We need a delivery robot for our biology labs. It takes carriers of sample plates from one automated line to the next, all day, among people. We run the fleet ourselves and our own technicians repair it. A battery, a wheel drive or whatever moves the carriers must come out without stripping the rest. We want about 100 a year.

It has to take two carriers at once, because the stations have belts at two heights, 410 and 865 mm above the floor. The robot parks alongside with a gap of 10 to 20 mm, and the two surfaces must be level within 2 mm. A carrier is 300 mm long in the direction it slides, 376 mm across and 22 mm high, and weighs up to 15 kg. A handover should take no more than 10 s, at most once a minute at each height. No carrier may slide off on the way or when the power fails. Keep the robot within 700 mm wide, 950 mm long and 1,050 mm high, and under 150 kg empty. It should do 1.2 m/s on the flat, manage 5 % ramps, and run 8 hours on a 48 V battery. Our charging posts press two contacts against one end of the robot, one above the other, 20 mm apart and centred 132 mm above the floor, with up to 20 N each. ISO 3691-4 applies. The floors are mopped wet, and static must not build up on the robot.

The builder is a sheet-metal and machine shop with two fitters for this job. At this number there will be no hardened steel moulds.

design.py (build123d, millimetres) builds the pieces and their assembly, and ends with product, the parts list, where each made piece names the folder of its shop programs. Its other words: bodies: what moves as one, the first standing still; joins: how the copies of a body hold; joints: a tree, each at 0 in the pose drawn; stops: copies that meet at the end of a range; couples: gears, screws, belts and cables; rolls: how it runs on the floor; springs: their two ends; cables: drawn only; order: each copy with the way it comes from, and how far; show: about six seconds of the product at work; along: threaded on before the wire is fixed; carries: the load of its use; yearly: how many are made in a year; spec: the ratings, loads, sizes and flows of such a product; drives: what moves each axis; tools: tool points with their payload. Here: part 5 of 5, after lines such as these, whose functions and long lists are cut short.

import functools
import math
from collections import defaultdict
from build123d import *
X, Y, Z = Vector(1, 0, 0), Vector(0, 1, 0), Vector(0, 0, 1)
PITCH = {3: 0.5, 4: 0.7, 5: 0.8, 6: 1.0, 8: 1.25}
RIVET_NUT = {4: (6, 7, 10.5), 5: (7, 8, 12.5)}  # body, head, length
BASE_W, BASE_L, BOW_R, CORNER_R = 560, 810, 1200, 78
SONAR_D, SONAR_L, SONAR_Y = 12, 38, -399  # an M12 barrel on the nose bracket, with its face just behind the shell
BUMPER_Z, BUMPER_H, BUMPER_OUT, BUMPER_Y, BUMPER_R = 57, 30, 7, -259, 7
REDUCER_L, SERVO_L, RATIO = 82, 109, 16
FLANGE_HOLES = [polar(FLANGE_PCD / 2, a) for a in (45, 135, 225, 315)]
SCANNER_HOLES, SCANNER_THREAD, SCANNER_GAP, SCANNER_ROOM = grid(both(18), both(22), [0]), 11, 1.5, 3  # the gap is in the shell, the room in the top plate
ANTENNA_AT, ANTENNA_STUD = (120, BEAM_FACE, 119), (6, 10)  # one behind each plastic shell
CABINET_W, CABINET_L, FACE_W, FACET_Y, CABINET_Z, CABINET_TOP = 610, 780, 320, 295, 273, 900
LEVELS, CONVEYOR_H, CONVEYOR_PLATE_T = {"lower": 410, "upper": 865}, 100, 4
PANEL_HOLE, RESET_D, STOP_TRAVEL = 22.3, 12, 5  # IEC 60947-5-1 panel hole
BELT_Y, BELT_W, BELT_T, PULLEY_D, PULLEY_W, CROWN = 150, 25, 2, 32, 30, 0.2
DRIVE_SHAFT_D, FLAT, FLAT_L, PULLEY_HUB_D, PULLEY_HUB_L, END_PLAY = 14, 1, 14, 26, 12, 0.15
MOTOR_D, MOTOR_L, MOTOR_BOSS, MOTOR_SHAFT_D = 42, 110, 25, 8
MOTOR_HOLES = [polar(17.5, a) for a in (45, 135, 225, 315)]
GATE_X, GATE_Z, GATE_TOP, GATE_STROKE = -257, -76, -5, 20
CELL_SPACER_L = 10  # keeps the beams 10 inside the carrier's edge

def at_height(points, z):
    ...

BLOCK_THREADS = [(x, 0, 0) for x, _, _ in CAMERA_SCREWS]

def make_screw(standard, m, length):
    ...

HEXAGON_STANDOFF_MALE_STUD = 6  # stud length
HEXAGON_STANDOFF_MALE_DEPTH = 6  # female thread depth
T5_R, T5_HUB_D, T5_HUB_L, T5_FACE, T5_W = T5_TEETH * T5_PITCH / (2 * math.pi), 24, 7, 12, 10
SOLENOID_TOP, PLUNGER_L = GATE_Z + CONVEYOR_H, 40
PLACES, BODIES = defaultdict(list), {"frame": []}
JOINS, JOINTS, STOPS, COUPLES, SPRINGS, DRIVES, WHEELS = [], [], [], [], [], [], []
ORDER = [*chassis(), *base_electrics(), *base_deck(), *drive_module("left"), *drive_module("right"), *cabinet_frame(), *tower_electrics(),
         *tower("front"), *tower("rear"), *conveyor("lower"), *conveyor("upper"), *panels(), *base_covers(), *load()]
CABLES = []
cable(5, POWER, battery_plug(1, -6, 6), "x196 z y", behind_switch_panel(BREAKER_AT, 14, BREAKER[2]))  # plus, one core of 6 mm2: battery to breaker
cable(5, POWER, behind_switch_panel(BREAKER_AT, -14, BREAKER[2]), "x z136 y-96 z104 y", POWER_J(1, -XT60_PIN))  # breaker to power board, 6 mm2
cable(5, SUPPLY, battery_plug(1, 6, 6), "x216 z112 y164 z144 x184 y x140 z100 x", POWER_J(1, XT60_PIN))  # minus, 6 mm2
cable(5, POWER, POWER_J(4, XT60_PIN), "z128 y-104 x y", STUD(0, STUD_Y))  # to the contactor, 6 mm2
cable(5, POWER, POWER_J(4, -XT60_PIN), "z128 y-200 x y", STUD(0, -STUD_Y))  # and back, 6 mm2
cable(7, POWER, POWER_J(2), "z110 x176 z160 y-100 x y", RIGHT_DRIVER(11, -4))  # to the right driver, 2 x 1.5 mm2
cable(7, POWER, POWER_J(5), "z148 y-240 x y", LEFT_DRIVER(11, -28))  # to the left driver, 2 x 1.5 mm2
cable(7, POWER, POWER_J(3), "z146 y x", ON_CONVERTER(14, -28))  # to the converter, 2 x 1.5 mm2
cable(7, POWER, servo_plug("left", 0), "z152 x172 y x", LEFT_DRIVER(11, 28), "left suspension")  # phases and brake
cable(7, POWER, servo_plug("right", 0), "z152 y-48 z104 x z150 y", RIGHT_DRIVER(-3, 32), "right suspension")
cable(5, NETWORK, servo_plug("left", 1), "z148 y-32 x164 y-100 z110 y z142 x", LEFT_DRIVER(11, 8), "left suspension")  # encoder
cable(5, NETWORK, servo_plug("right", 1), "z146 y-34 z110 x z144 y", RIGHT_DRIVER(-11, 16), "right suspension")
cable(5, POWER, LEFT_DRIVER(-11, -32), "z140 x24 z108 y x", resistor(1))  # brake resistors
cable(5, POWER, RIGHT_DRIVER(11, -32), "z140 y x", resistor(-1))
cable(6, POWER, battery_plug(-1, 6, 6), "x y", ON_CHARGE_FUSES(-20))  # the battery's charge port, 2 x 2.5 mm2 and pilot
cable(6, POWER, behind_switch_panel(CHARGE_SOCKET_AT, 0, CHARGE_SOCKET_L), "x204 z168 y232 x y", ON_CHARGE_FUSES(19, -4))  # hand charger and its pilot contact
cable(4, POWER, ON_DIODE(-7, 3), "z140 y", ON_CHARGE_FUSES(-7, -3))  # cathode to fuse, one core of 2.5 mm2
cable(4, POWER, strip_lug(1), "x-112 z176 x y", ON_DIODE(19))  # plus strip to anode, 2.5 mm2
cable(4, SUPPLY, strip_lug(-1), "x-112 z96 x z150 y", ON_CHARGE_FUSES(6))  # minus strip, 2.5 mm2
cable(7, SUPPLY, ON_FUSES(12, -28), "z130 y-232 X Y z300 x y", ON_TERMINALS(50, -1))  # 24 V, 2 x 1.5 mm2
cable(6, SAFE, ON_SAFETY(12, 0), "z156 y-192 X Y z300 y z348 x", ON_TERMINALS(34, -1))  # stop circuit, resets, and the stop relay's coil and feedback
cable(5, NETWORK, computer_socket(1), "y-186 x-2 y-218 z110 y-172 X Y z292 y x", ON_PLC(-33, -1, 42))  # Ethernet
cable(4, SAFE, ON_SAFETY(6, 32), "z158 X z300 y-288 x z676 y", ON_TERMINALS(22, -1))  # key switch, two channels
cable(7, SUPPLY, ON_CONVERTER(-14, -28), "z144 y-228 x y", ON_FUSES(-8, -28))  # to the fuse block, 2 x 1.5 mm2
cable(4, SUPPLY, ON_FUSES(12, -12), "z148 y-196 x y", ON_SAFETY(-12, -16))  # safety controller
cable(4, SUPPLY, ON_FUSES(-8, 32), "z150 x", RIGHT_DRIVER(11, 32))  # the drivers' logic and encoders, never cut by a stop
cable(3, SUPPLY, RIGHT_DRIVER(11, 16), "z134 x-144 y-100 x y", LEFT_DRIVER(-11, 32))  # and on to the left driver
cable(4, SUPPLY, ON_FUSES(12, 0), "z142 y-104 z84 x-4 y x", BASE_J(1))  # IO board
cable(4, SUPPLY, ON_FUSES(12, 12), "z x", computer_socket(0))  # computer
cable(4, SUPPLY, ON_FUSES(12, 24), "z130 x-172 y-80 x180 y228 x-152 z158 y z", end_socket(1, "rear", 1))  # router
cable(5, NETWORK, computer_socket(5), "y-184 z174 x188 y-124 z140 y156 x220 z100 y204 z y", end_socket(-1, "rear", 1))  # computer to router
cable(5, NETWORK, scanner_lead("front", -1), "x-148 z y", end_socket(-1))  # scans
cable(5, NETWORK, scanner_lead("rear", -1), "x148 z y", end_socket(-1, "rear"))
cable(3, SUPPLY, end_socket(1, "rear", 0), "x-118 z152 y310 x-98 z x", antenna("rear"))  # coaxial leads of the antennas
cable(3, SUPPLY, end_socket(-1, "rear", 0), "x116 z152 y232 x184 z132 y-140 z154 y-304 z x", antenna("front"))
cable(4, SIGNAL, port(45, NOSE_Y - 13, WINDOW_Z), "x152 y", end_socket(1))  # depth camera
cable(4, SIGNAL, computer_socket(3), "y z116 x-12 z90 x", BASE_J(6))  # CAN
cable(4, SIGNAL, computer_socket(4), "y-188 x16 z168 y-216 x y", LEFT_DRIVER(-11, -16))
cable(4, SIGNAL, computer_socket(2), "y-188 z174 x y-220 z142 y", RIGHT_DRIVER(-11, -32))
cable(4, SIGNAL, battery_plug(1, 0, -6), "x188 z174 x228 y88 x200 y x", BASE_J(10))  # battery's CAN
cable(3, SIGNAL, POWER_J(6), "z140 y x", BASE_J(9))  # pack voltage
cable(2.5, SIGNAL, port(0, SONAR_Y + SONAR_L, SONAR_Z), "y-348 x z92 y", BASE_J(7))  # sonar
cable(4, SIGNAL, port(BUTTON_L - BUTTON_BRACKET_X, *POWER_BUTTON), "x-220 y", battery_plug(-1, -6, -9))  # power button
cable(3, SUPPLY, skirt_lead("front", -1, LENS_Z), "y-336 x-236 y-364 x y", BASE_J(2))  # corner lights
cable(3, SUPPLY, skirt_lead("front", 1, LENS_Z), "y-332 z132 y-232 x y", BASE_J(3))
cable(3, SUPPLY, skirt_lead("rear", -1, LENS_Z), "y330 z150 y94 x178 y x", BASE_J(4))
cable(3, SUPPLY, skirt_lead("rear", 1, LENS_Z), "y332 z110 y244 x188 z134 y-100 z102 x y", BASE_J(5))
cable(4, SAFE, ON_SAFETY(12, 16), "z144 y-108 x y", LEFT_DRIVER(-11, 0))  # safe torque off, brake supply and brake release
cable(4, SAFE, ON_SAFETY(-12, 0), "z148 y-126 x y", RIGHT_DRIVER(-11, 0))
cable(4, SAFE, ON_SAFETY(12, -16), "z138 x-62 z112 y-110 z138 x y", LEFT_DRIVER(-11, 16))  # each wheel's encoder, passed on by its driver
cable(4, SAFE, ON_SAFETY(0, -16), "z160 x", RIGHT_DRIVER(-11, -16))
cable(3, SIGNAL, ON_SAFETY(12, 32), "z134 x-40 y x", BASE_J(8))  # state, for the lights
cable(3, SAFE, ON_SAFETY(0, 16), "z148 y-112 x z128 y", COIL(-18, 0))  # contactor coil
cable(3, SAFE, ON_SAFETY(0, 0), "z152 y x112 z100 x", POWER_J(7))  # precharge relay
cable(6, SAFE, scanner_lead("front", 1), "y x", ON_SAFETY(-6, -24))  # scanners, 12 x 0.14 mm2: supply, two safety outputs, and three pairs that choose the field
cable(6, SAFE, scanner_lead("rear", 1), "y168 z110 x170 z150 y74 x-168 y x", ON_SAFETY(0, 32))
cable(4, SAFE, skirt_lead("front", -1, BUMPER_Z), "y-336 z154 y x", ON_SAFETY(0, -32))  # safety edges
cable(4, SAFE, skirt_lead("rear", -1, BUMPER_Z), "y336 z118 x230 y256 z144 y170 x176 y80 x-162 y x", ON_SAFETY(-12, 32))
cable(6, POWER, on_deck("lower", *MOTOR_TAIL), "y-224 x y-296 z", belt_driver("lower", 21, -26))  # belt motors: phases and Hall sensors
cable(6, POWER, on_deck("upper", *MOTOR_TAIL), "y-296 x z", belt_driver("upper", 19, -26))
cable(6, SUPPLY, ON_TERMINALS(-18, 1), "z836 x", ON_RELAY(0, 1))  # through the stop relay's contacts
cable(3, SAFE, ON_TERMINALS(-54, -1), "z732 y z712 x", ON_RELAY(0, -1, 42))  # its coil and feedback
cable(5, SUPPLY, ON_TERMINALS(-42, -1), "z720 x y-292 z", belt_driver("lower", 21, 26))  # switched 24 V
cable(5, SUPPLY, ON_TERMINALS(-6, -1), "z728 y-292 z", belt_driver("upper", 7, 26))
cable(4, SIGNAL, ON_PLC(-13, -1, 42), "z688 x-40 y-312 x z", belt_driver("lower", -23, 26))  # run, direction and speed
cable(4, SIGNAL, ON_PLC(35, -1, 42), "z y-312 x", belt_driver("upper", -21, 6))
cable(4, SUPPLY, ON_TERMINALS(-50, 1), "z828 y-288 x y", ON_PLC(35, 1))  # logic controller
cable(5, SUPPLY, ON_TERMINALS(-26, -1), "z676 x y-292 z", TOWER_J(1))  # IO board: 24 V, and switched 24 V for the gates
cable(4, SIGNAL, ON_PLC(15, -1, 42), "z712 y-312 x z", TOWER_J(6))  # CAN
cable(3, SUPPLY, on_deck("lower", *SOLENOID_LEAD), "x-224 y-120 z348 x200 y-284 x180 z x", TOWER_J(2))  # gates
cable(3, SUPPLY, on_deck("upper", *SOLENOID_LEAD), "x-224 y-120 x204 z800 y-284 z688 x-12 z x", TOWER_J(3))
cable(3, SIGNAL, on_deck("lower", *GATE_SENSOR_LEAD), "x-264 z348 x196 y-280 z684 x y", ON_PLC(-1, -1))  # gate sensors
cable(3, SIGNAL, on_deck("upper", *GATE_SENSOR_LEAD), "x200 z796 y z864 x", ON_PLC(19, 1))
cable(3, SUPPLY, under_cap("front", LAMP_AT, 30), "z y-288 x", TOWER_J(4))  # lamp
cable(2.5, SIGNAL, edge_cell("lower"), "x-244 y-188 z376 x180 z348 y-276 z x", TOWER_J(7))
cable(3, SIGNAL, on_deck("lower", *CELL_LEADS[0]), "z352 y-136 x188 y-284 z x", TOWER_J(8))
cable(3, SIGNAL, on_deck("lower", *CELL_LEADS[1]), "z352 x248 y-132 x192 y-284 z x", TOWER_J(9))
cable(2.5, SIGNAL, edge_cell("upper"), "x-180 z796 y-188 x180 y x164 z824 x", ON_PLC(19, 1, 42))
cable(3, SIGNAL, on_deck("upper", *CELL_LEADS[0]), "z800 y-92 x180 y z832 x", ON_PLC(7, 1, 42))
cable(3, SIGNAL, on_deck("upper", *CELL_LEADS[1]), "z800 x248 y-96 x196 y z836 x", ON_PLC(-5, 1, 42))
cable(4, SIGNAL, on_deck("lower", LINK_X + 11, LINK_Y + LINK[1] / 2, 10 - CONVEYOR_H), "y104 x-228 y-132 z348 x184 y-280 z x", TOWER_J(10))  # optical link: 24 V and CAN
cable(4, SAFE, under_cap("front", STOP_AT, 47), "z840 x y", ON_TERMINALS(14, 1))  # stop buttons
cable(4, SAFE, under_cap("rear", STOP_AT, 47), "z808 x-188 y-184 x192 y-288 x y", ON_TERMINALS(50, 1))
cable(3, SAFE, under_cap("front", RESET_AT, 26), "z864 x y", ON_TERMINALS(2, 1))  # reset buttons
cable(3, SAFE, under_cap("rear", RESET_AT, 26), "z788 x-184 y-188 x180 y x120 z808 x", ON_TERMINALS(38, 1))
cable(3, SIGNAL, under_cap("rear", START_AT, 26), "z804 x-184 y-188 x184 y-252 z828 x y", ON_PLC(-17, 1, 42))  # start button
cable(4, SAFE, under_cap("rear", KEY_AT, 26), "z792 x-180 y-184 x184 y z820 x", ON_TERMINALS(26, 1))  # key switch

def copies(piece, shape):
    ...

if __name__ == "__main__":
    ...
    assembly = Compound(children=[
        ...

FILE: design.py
        *copies("Sunk screw M8x20", make_screw("ISO10642", 8, 20)),  # Sunk screw M8x20
    ])


def made(folder, material, finish):
    return {"folder": folder, "material": material, "finish": finish}


def unit(name, material, finish, grams, **more):
    return {"bought": name, "material": material, "finish": finish, "grams": grams, **more}


def female(m, points, way, depth, pitch=None):
    return [{"male": False, "d": m, "pitch": pitch or PITCH[m], "from": list(p), "to": list(Vector(p) - way * depth)} for p in points]


def male(m, pitch, length):
    return [{"male": True, "d": m, "pitch": pitch, "from": [0, 0, 0], "to": [0, 0, -length]}]


def rivet_nut(m, grams):
    body, _, length = RIVET_NUT[m]
    return unit(f"countersunk rivet nut M{m}, body {body}, for 0.5 to 3 mm wall", "zinc steel", "zinc steel", grams, threads=female(m, [(0, 0, -length / 2)], Z, length / 2))


WHITE, SHELL_WHITE, BLACK, CHASSIS_GREY, DECK_GREY = "#d9dedb paint", "#e9ebe6 paint", "#17181a paint", "#474b4d paint", "#4b524f paint"
CASTOR = "swivel castor, top plate 77 x 67, 75 x 25 electrically conductive polyurethane, 75 kg"
SERVO = "brushless servo motor 48 V 200 W, 0.64 N m, 3000 rpm, 60 mm flange, with 24 V spring brake and 2500-line encoder"
REDUCER = "two-stage planetary reducer 16:1, 60 mm flange, 40 N m, shaft 14 x 35, with keyed input and lip seal"
GEAR_MOTOR = "brushless planetary gear motor 42 mm, 24 V 30 W, 25:1, 180 rpm, 1.2 N m, Hall sensors"
SOLENOID = "tubular pull solenoid 24 V 30 W at 25 % duty, 40 x 50, stroke 20, 10 N open, 25 N closed"
STOP = "latching emergency stop switch with a small 30 mm knob, for a 22 mm hole, two break contacts 24 V 3 A"
LAMP = "dome warning lamp 48 mm, LED, yellow, 24 V 1 W"
GATES_UP, GATES_DOWN = ({f"{level} gate": v for level in LEVELS} for v in (GATE_STROKE, 0))
HANDOVER = 330
HANDOVER_TURN = -math.degrees(HANDOVER / (PULLEY_D / 2 + BELT_T / 2))

product = {
    "name": "Double-deck laboratory transport robot",
    "yearly": 100,
    "pieces": {
        "Floor": made("floor", "mild steel S235", CHASSIS_GREY),
        "Skirt": made("skirt", "mild steel S235", CHASSIS_GREY),
        "Side cover": made("side_cover", "mild steel S235", CHASSIS_GREY),
        "Bulkhead": made("bulkhead", "mild steel S235", CHASSIS_GREY),
        "Castor beam": made("castor_beam", "mild steel S235", CHASSIS_GREY),  # masked under the castors, which earth the robot
        "Battery tray": made("battery_tray", "mild steel S235", CHASSIS_GREY),
        "Deck post": made("deck_post", "aluminium 6061-T6", "aluminium"),
        "Top plate": made("top_plate", "aluminium 5052-H32", "aluminium"),
        "Wheel carrier": made("wheel_carrier", "aluminium 6061-T6", "aluminium"),
        "Guide rod": made("guide_rod", "stainless steel 303", "stainless steel"),
        "Wheel spring": made("wheel_spring", "spring steel", "blackened steel"),
        "Wheel axle": made("wheel_axle", "steel C45", "blackened steel"),
        "Inner spacer": made("inner_spacer", "mild steel S235", "steel"),
        "Outer spacer": made("outer_spacer", "mild steel S235", "steel"),
        "Wheel hub": made("wheel_hub", "aluminium 6061-T6", "aluminium"),
        "End washer": made("end_washer", "mild steel S235", "zinc steel"),
        "Wheel tread": made("wheel_tread", "rubber NBR", "black rubber"),
        "Front shell": made("front_shell", "ABS", SHELL_WHITE),
        "Rear shell": made("rear_shell", "ABS", SHELL_WHITE),
        "Camera window": made("camera_window", "acrylic", "black plastic"),  # passes infrared
        "Corner lens": made("corner_lens", "acrylic", "#19f5b4 plastic"),  # diffusing; green when lit
        "Scanner hanger": made("scanner_hanger", "aluminium 5052-H32", "aluminium"),
        "Nose bracket": made("nose_bracket", "aluminium 5052-H32", "aluminium"),
        "Charging block": made("charging_block", "acetal (POM)", "black plastic"),
        "Charging strip": made("charging_strip", "copper", "nickel"),
        "Battery strap": made("battery_strap", "mild steel S235", "zinc steel"),
        "Battery cushion": made("battery_cushion", "foam", "black rubber"),
        "Base electrics plate": made("base_electrics_plate", "galvanised steel DX51D", "zinc steel"),
        "Power board": made("power_board", "FR4", "green plastic"),
        "IO board": made("io_board", "FR4", "green plastic"),
        "Pad": made("pad", "aluminium 6061-T6", "black anodised aluminium"),
        "Riser": made("riser", "mild steel S235", WHITE),
        "Riser side": made("riser_side", "mild steel S235", WHITE),
        "Cabinet floor": made("cabinet_floor", "aluminium 5052-H32", "aluminium"),
        "Frame post": made("frame_post", "mild steel S235", WHITE),
        "Side tube": made("side_tube", "mild steel S235", WHITE),
        "Cross tube": made("cross_tube", "mild steel S235", WHITE),
        "Tower skin": made("tower_skin", "steel DC01", WHITE),
        "Front cap": made("front_cap", "steel DC01", WHITE),
        "Rear cap": made("rear_cap", "steel DC01", WHITE),
        "Door frame": made("door_frame", "steel DC01", WHITE),
        "Service panel": made("service_panel", "steel DC01", WHITE),
        "Lower liner": made("lower_liner", "steel DC01", WHITE),
        "Upper liner": made("upper_liner", "steel DC01", WHITE),
        "Side panel": made("side_panel", "steel DC01", WHITE),
        "Far side panel": made("far_side_panel", "steel DC01", WHITE),
        "Tower plate": made("tower_plate", "galvanised steel DX51D", "zinc steel"),
        "Conveyor plate": made("conveyor_plate", "aluminium 5052-H32", "aluminium"),
        "Front rail": made("front_rail", "aluminium 6061-T6", "black anodised aluminium"),
        "Rear rail": made("rear_rail", "aluminium 6061-T6", "black anodised aluminium"),
        "Cross bar": made("cross_bar", "aluminium 6061-T6", "aluminium"),
        "Belt bed": made("belt_bed", "HDPE", "white plastic"),  # UHMW polyethylene
        "Deck cover": made("deck_cover", "steel DC01", DECK_GREY),
        "Load guide": made("load_guide", "acetal (POM)", "#f1f0ea plastic"),
        "End stop": made("end_stop", "aluminium 5052-H32", BLACK),
        "Drive shaft": made("drive_shaft", "stainless steel 303", "stainless steel"),
        "Drive pulley": made("drive_pulley", "aluminium 6061-T6", "aluminium"),
        "Idler pulley": made("idler_pulley", "aluminium 6061-T6", "aluminium"),
        "Mouth roller": made("mouth_roller", "stainless steel 304", "stainless steel"),
        "Idler axle": made("idler_axle", "stainless steel 303", "stainless steel"),
        "Motor bracket": made("motor_bracket", "mild steel S235", "zinc steel"),
        "Gate bar": made("gate_bar", "acetal (POM)", "black plastic"),
        "Gate blade": made("gate_blade", "aluminium 5052-H32", BLACK),
        "Gate keeper": made("gate_keeper", "aluminium 6061-T6", "black anodised aluminium"),
        "Gate spring": made("gate_spring", "stainless steel 304", "stainless steel"),
        "Switch panel": made("switch_panel", "mild steel S235", CHASSIS_GREY),
        "Shell bracket": made("shell_bracket", "mild steel S235", "zinc steel"),
        "Terminal post": made("terminal_post", "brass C360", "nickel"),
        "Module foot": made("module_foot", "aluminium 6061-T6", "aluminium"),
        "Splash wall": made("splash_wall", "mild steel S235", CHASSIS_GREY),
        "Button bracket": made("button_bracket", "mild steel S235", "zinc steel"),
        "Edge cap": made("edge_cap", "PA12", "black plastic"),
        "Castor plate": unit(CASTOR, "zinc steel", "zinc steel", 153),
        "Castor fork": unit(CASTOR, "zinc steel", "zinc steel", 194),
        "Castor wheel": unit(CASTOR, "rubber", "dark grey plastic", 87),
        "Servo motor": unit(SERVO, "aluminium", "black paint", 1290),
        "Servo shaft": unit(SERVO, "steel", "steel", 110),
        "Reducer housing": unit(REDUCER, "steel", "aluminium", 800, threads=female(5, at_height(FLANGE_HOLES, 0), Z, 14) + female(5, at_height(FLANGE_HOLES, -REDUCER_L), -Z, 14)),
        "Reducer output": unit(REDUCER, "steel", "steel", 330),
        "Reducer input": unit(REDUCER, "steel", "steel", 90),
        "Wheel bearing inner ring": {"bought": "BEARING 6005"},
        "Wheel bearing outer ring": {"bought": "BEARING 6005"},
        "Shaft bearing inner ring": {"bought": "BEARING 6001"},
        "Shaft bearing outer ring": {"bought": "BEARING 6001"},
        "Idler bearing inner ring": {"bought": "BEARING 6801"},
        "Idler bearing outer ring": {"bought": "BEARING 6801"},
        "Guide bush": unit("wrapped composite bush 12 x 14 x 12", "mild steel strip with sintered bronze and PTFE lining", "tin-plated steel", 3.7),
        "Buffer ring": unit("polyurethane buffer ring 11.6 x 17 x 3", "rubber", "black rubber", 0.4),
        "Bore circlip": unit("bore circlip DIN 472 47 x 1.75, groove 49.5 x 1.85", "spring steel", "blackened spring steel", 6.5),
        "Axle circlip": unit("shaft circlip DIN 471 25 x 1.2, groove 23.9 x 1.3", "spring steel", "blackened spring steel", 1.9),
        "Idler circlip": unit("shaft circlip DIN 471 12 x 1, groove 11.5 x 1.1", "spring steel", "blackened spring steel", 0.5),
        "Shaft key": unit("parallel key DIN6885 A 5 x 5 x 25, steel C45", "steel C45", "bright steel", 4.7),
        "Servo key": unit("parallel key DIN6885 A 5 x 5 x 16, steel C45", "steel C45", "bright steel", 2.9),
        "Wheel key": unit("parallel key DIN6885 A 6 x 6 x 14, steel C45", "steel C45", "bright steel", 3.6),
        "Battery": unit("lithium iron phosphate battery pack 48 V 20 Ah 960 Wh with protection board, fuse, thermistor, on-off input and switched charge port", "steel case", "#24549c paint", 9800),
        "Servo driver": unit("servo driver 48 V 10 A, 25 A peak, with separate 24 V logic supply, CANopen, safe torque off, 57 V brake chopper, encoder output, brake output with release input", "aluminium", "black paint", 420),
        "Brake resistor": unit("aluminium-cased brake resistor 10 ohm 50 W, 500 W for 5 s", "aluminium", "aluminium", 90),
        "Converter": unit("DC-DC converter 48 V to 24 V 10 A 240 W, 15 A for 3 s, with current limit", "aluminium", "aluminium", 380),
        "Fuse block": unit("covered blade fuse block with return bar, 6 ways, 32 V 30 A", "pa6", "black plastic", 90),
        "Safety controller": unit("two-channel safety controller 24 V with relay outputs, speed monitor for two encoders, two OSSD input pairs and three output pairs for field sets", "pa6", "yellow plastic", 260),
        "Breaker": unit("snap-in rocker circuit breaker 80 V DC 32 A", "pa6", "black plastic", 70),
        "Charging socket": unit("shrouded panel socket for a hand charger, 22 mm, two poles 60 V 10 A and a pilot contact", "pa6", "black plastic", 18, threads=male(22, 1, 14)),
        "Charge fuses": unit("covered holder for two 15 A 58 V blade fuses, with return bar and one through terminal", "pa6", "black plastic", 35),
        "Dock diode": unit("Schottky blocking diode module 100 V 30 A with insulated base and covered terminals", "aluminium", "black plastic", 45),
        "Contactor": unit("DC contactor 60 V 50 A, coil 24 V 2 W", "pa6", "black plastic", 220),
        "Computer": unit("fanless navigation computer 24 V 25 W with inertial sensor, CAN and Ethernet", "aluminium", "dark grey paint", 850),
        "Router": unit("industrial Wi-Fi router and Ethernet switch 24 V 6 W with two antenna sockets", "aluminium", "#2a3f66 paint", 420),
        "Antenna": unit("elbow stub antenna 2.4 and 5 GHz with M6 x 0.75 stud and coaxial lead", "ABS", "black plastic", 12, threads=male(ANTENNA_STUD[0], 0.75, ANTENNA_STUD[1])),
        "Laser scanner": unit("safety laser scanner 80 x 80 x 86, IEC 61496 type 3, PL d, 275 degrees, 3 m protective field, 75 ms, 8 switched field sets, OSSD pair, 20 m scans by Ethernet, 24 V 4 W",
                              "aluminium", "black plastic", 600, threads=female(4, SCANNER_HOLES, -Z, SCANNER_THREAD)),
        "Depth camera": unit("stereo depth camera 90 x 25 x 25, USB 5 V 3 W", "aluminium", "black paint", 72, threads=female(3, BLOCK_THREADS, -Z, 8)),
        "Sonar": unit("ultrasonic range sensor M12 x 1, 38 long, 24 V", "nickel brass", "nickel", 15, threads=male(SONAR_D, 1, SONAR_L)),
        "Power button": unit("snap-in push button switch 19 mm, 24 V 3 A", "pa6", "dark grey plastic", 10),
        "Safety edge": unit("self-adhesive safety switch edge 30 x 17, 8k2 end resistor, 720 long", "rubber EPDM", "#3a3c3b rubber", 280),
        "Light strip": unit("self-adhesive LED strip 24 V 1.5 W, green, 150 long", "silicone", "white plastic", 4, flexible=True),
        "Duct grommet": unit("rubber grommet for a 40 mm hole, 3 mm panel", "rubber", "black rubber", 5, flexible=True),
        "Deck grommet": unit("rubber grommet for a 40 mm hole, 6 mm panel", "rubber", "black rubber", 6, flexible=True),
        "Cable entry": unit("slit membrane cable entry for a 40 mm hole, 6 mm panel, four cables, watertight", "rubber", "black rubber", 9, flexible=True),
        "Liner grommet": unit("rubber grommet for a 40 mm hole, 1.2 mm panel", "rubber", "black rubber", 5, flexible=True),
        "Button grommet": unit("thin rubber grommet for a 25 mm hole, 3 mm panel, bore 22", "rubber", "black rubber", 1, flexible=True),
        "Ring terminal": unit("crimp ring terminal M4, 2.5 mm2", "copper, tinned", "tin", 0.7),
        "Cover standoff": unit("self-clinching standoff 3.6 clear x 12, steel", "zinc steel", "zinc steel", 1.2),
        "Deck shim": unit("stack of shim rings DIN 988 6 x 12, 2 mm thick in all", "steel", "steel", 1.3),
        "Sensor spacer": unit("male-female hexagon standoff M3 x 10 + 6, 5.5 across flats, brass", "brass", "brass", 2.23,
                              threads=[{**male(3, PITCH[3], HEXAGON_STANDOFF_MALE_STUD)[0], "from": [0, 0, -1.5 * PITCH[3]]}, *female(3, [(0, 0, CELL_SPACER_L)], Z, HEXAGON_STANDOFF_MALE_DEPTH)]),
        "Rivet nut M4": rivet_nut(4, 1.1),
        "Rivet nut M5": rivet_nut(5, 1.7),
        "DIN rail": unit("mounting rail EN 60715 35 x 7.5, 270 long", "zinc steel", "zinc steel", 94),
        "Logic controller": unit("programmable logic controller 24 V 5 W, 14 inputs, 10 outputs, with rail clip", "pc", "dark grey plastic", 350),
        "Stop relay": unit("relay with forcibly guided contacts, two in series for 24 V 10 A, coil 24 V 1 W, with rail clip", "pa6", "yellow plastic", 140),
        "Terminal row": unit("row of 16 two-level spring terminal blocks 2.5 mm2 and six fuse terminals, with rail clips", "pa6", "grey plastic", 210),
        "Conveyor driver": unit("brushless motor driver 24 V 3 A with Hall inputs", "aluminium", "#1f6fb5 paint", 160),
        "Recessed pull": unit("snap-in recessed pull 90 x 40 for 1.5 mm sheet", "ABS", "black plastic", 12),
        "Stop button body": unit(STOP, "pa6", "#5a1a20 plastic", 14, threads=male(22, 1.5, 13)),
        "Stop button head": unit(STOP, "pa6", "#a81e2e plastic", 9),
        "Stop button nut": unit(STOP, "pa6", "grey plastic", 4, threads=female(22, [(0, 0, 6)], Z, 6, 1.5)),
        "Stop button contacts": unit(STOP, "pa6", "grey plastic", 28),
        "Push button": unit("panel push button 22 mm, momentary, raised, one make and one break contact 5 A, lit 24 V", "stainless steel 304", "stainless steel", 34, threads=male(22, 1, 14)),
        "Key switch": unit("panel key switch 22 mm, low head, spring return, two make contacts 24 V 1 A", "stainless steel 304", "stainless steel", 45, threads=male(22, 1, 14)),
        "Reset button": unit("panel push button 12 mm, momentary, 2 A", "stainless steel 304", "stainless steel", 9, threads=male(RESET_D, 0.75, 14)),
        "Lamp base": unit(LAMP, "pa6", "#3a1c16 plastic", 25, threads=male(22, 1, 14)),
        "Lamp dome": unit(LAMP, "polycarbonate", "#f4d912 plastic", 15),
        "Panel nut M22": unit("panel nut M22 x 1", "nickel brass", "nickel", 5, threads=female(22, [(0, 0, 3)], Z, 3, 1)),
        "Panel nut M12": unit("panel nut M12 x 0.75", "nickel brass", "nickel", 1.2, threads=female(RESET_D, [(0, 0, 2.5)], Z, 2.5, 0.75)),
        "Gear motor": unit(GEAR_MOTOR, "steel", "black paint", 680, threads=female(3, at_height(MOTOR_HOLES, 0), Z, 8)),
        "Gear motor shaft": unit(GEAR_MOTOR, "steel C45", "steel", 14),
        "Motor pulley": unit("timing pulley T5, 16 teeth, 10 mm belt, bore 8", "aluminium 6061", "aluminium", 23, threads=female(4, [(T5_HUB_D / 2, 0, T5_HUB_L / 2)], X, (T5_HUB_D - MOTOR_SHAFT_D) / 2)),
        "Shaft pulley": unit("timing pulley T5, 16 teeth, 10 mm belt, bore 14", "aluminium 6061", "aluminium", 17, threads=female(4, [(T5_HUB_D / 2, 0, T5_HUB_L / 2)], X, (T5_HUB_D - DRIVE_SHAFT_D) / 2)),
        "Timing belt": unit("timing belt T5, 10 wide, endless, 255 long, 51 teeth", "rubber", "black rubber", 6, flexible=True),
        "Conveyor belt": unit("endless flat conveyor belt 25 x 2, 1100 long, polyurethane face on a sliding back of polyester fabric, 5 N/mm at 1 %", "rubber", "#3d4a44 rubber", 62, flexible=True),
        "Gate solenoid": unit(SOLENOID, "steel", "zinc steel", 380),
        "Gate plunger": unit(SOLENOID, "steel", "steel", 47, threads=female(4, [(0, 0, SOLENOID_TOP)], Z, 12)),
        "Shoulder screw": unit("long shoulder screw 8 x 60, M6, 12.9", "steel", "steel", 31, threads=male(6, 1, 11)),
        "Take-up screw": unit("shoulder screw 8 x 10, M6, ISO 7379, 12.9", "steel", "blackened steel", 11, threads=male(6, 1, 11)),
        "Plunger screw": unit("shoulder screw 5 x 16, M4, 12.9", "steel", "blackened steel", 5, threads=male(4, PITCH[4], 8)),
        "Drawer screw": unit("low shoulder screw 5.5 x 2.5, M4", "zinc steel", "zinc steel", 2, threads=male(4, PITCH[4], 5)),
        "Photocell": unit("photoelectric sensor 24 V with background suppression, red light", "PBT", "black plastic", 15),
        "Edge photocell": unit("flat photoelectric sensor 24 V with background suppression, red light, 27 x 14 x 3.5", "PBT", "black plastic", 3),
        "Gate sensor": unit("inductive proximity switch 24 V for all metals, 4 mm range, block with foot, break contact", "PBT", "yellow plastic", 18),
        "Optical link": unit("infrared data link to the station, 24 V 2 W, CAN", "ABS", "black plastic", 30),
        "Sample carrier": unit("carrier tray for four microplates, 300 x 376", "PP", "#c9ced3 plastic", 700, prop=True),
        "Lock nut M8": {"bought": "ISO7040 M8"},
        "Lock nut M6": {"bought": "ISO7040 M6"},
        "Lock nut M4": {"bought": "ISO10511 M4"},
        "Jam nut": {"bought": "ISO4032 M4"},
        "Thin nut M12": {"bought": "ISO4035 M12x1"},
        "Thin nut M6": {"bought": "ISO4035 M6x0.75"},
        "Clinch nut M6": {"bought": "CLINCH M6"},
        "Clinch nut M5": {"bought": "CLINCH M5"},
        "Clinch nut M4": {"bought": "CLINCH M4"},
        "Standoff M3x10": {"bought": "STANDOFF M3x10"},
        "Standoff M4x12": {"bought": "STANDOFF M4x12"},
        "Stud M4x10": {"bought": "STUD M4x10"},
        "Jack bolt": {"bought": "ISO4017 M4x60"},
        "Flanged screw M4x8": unit("flanged button head screw ISO 7380-2 M4 x 8", "zinc steel", "zinc steel", 1.4, threads=male(4, PITCH[4], 8)),
        "Flanged screw M6x12": unit("flanged button head screw ISO 7380-2 M6 x 12", "zinc steel", "zinc steel", 4.4, threads=male(6, PITCH[6], 12)),
        "Wafer screw M3x20": unit("wafer head socket screw M3 x 20, head 7 x 0.8", "stainless steel 304", "stainless steel", 1.2, threads=male(3, PITCH[3], 20)),
        "Bright screw M4x6": {"bought": "ISO7380 M4x6", "finish": "stainless steel"},
        "Black screw M3x16": {"bought": "ISO7380 M3x16", "finish": "blackened steel"},
        "Button screw M3x6": {"bought": "ISO7380 M3x6"},
        "Button screw M4x6": {"bought": "ISO7380 M4x6"},
        "Button screw M4x8": {"bought": "ISO7380 M4x8"},
        "Button screw M4x12": {"bought": "ISO7380 M4x12"},
        "Button screw M5x10": {"bought": "ISO7380 M5x10"},
        "Button screw M5x12": {"bought": "ISO7380 M5x12"},
        "Button screw M5x20": {"bought": "ISO7380 M5x20"},
        "Button screw M6x12": {"bought": "ISO7380 M6x12"},
        "Button screw M6x16": {"bought": "ISO7380 M6x16"},
        "Button screw M6x20": {"bought": "ISO7380 M6x20"},
        "Button screw M8x20": {"bought": "ISO7380 M8x20"},
        "Cap screw M3x8": {"bought": "ISO4762 M3x8"},
        "Cap screw M3x16": {"bought": "ISO4762 M3x16"},
        "Cap screw M4x25": {"bought": "ISO4762 M4x25"},
        "Cap screw M5x16": {"bought": "ISO4762 M5x16"},
        "Cap screw M5x35": {"bought": "ISO4762 M5x35"},
        "Cap screw M6x16": {"bought": "ISO4762 M6x16"},
        "Cap screw M8x12": {"bought": "ISO4762 M8x12"},
        "Cap screw M8x20": {"bought": "ISO4762 M8x20"},
        "Set screw M4x6": {"bought": "ISO4026 M4x6"},
        "Set screw M4x8": {"bought": "ISO4026 M4x8"},
        "Set screw M5x6": {"bought": "ISO4026 M5x6"},
        "Sunk screw M3x8": {"bought": "ISO10642 M3x8"},
        "Sunk screw M4x12": {"bought": "ISO10642 M4x12"},
        "Sunk screw M4x20": {"bought": "ISO10642 M4x20"},
        "Sunk screw M6x16": {"bought": "ISO10642 M6x16"},
        "Sunk screw M8x20": {"bought": "ISO10642 M8x20"},
    },
    "bodies": BODIES,
    "joins": JOINS,
    "joints": JOINTS,
    "stops": STOPS,
    "couples": COUPLES,
    "springs": SPRINGS,
    "drives": DRIVES,
    "rolls": {"along": [0, -1, 0], "wheels": WHEELS},
    "tools": [{"on": f"Belt bed-{k}", "at": [0, 0, z], "payload_kg": 15} for k, z in zip((1, 3), LEVELS.values())],
    "carries": [{"on": [f"Belt bed-{k}", f"Belt bed-{k + 1}"], "newtons": 150} for k in (1, 3)],
    # 48 V, 20 A and 31 A peak, on 6 mm2 cores: battery (20 Ah, with its own protection) > 32 A breaker in the switch panel > power board J1.
    #   The power button switches the battery on and off.
    # 48 V charging, 10 A on 2.5 mm2 cores: rear strips > dock diode > 15 A fuse > the battery's charge port; hand charger's socket > its own 15 A fuse > the same port.
    #   The diode (7 W) keeps the strips dead from pack and hand charger alike. The port opens once the robot has docked, or by the hand charger's pilot contact.
    # 48 V switched, 9 A rated and 26 A peak: power board J4 > contactor > 15 A fuses > J5 and J2 > left and right servo driver (25 A peak each).
    #   Half a second before the contactor, the safety controller closes the board's precharge relay (J7), which fills the drivers' capacitors through 47 ohm.
    #   Above 57 V each driver's chopper puts its 10 ohm resistor on the rail: 650 W together, against 300 W and 160 J in a stop from full speed.
    # 24 V, 10 A: power board J3 (10 A fuse) > converter > fuse block > safety controller (3 A), base IO board J1 (3 A), computer (3 A), router (2 A), trunk (10 A),
    #   and both servo drivers' logic (2 A), so that encoders, CANopen and the speed monitor live through every stop.
    #   The trunk feeds the terminal row, and its fuses the logic controller (1 A), the tower IO board J1.1 (2 A) and the stop relay.
    # 24 V switched, 6 A: stop relay > fuse terminals > lower and upper belt driver (4 A each), and tower IO board J1.3 for the gates (4 A).
    # 3.3 V, 0.1 A: the regulator on each IO board, for its controller and CAN transceiver.
    # Wheel motors (4.5 A, 13 A peak) and their brakes (24 V, 0.3 A): the servo driver of that side, by the 7 mm cable; encoders: the same driver, 5 mm cable,
    #   and from it to the safety controller, which watches standstill and speed.
    # Brake release: the key switch on the rear tower is a two-channel input of the safety controller, and first makes a normal braked stop. After a second of standstill,
    #   with no stop button or edge tripped, the controller opens the brakes with the torque kept off; it closes them above 0.3 m/s, at any stop, or when the key is let go.
    #   The push button beside it starts a job: logic controller input 6.
    # Belt motors (1.8 A, 3 A peak) and their Hall sensors: one belt driver each, by the 6 mm cable through the front liner; set by the logic controller.
    # Gate solenoids: tower IO board J2, J3, at their full 1.25 A for a whole handover, 15 s in a minute at most: 25 N against the 9 N that lift the gate.
    #   The belts first draw the carrier 4 mm back from the blade. Gate sensors: logic controller inputs 4 and 5. Lamp: J4; J5 is spare.
    # Corner lights: base IO board J2 to J5 (its plug bridges J1.1 and J1.3); sonar J7; the safety controller's state J8; pack voltage J9; battery CAN J10.
    #   On both IO boards J1 is JST VH, J2 and J3 two-pin XH, J4 and J5 two-pin PH, J7 to J9 three-pin XH, J6 and J10 four-pin XH: like plugs have like pins.
    #.
    # Safety scanners (24 V, 0.2 A each): supply, OSSD pair and field choice run to the safety controller in the 6 mm lead; scans for navigation by Ethernet to computer and router.
    #   The controller chooses the field from both wheel encoders: 400, 800 and 1600 beyond the bumper up to 0.3, 0.8 and 1.4 m/s; reversing, turning and narrow ways up to 0.3.
    #   Anything in the field, a scanner fault or a speed above the field's takes the torque off and closes the brakes.
    #   For docking the fields are cut back and the controller allows 0.02 m/s, from which the robot stops 2 mm after a safety edge switches.
    # Depth camera: computer, USB. Antennas: router, coaxial leads.
    # Both stop buttons (in series, two channels), reset buttons and safety edges: safety controller, which drops the contactor, the drivers' torque-off inputs,
    #   the brakes, and the stop relay with the belts and the gates, which then rise. There is no fan.
    # A cable holds all the cores of its unit, unless it is named as one core; 4 mm supply leads are 0.5 mm2 and 5 mm ones 0.75. No fixed cable crosses the battery's way out.
    # Each ends in a keyed plug or a lug, and is tied to adhesive mounts every 100 mm; plugs and ties are not drawn.
    # Only the wheel motors' leads are left untied between bulkhead and plug, so that they can follow a module out
    "cables": CABLES,
    "order": ORDER,
    "show": [
        {"move": GATES_UP, "seconds": 0.5},
        {"move": {"roll": 600}, "light": True, "seconds": 2},
        {"move": GATES_DOWN, "seconds": 0.5},
        {"move": {"carrier": HANDOVER, **{f"{level} conveyor": HANDOVER_TURN for level in LEVELS}}, "seconds": 1.5, "steady": True},
        {"move": {"carrier": 0, **{f"{level} conveyor": 0 for level in LEVELS}}, "seconds": 1.5, "steady": True},
        {"move": GATES_UP, "seconds": 0.5},
    ],
    "spec": {"size": [CABINET_W, BASE_L + 2 * BUMPER_OUT, 936], "grams": 130000, "volts": 48, "run_hours": 8,
             "loads": [{"joint": "left wheel", "newton_metres": 28}, {"on": "End stop-1", "newtons": 200, "way": [1, 0, 0]}, {"on": "Gate keeper-1", "newtons": 280, "way": [-1, 0, 0]}]},
}
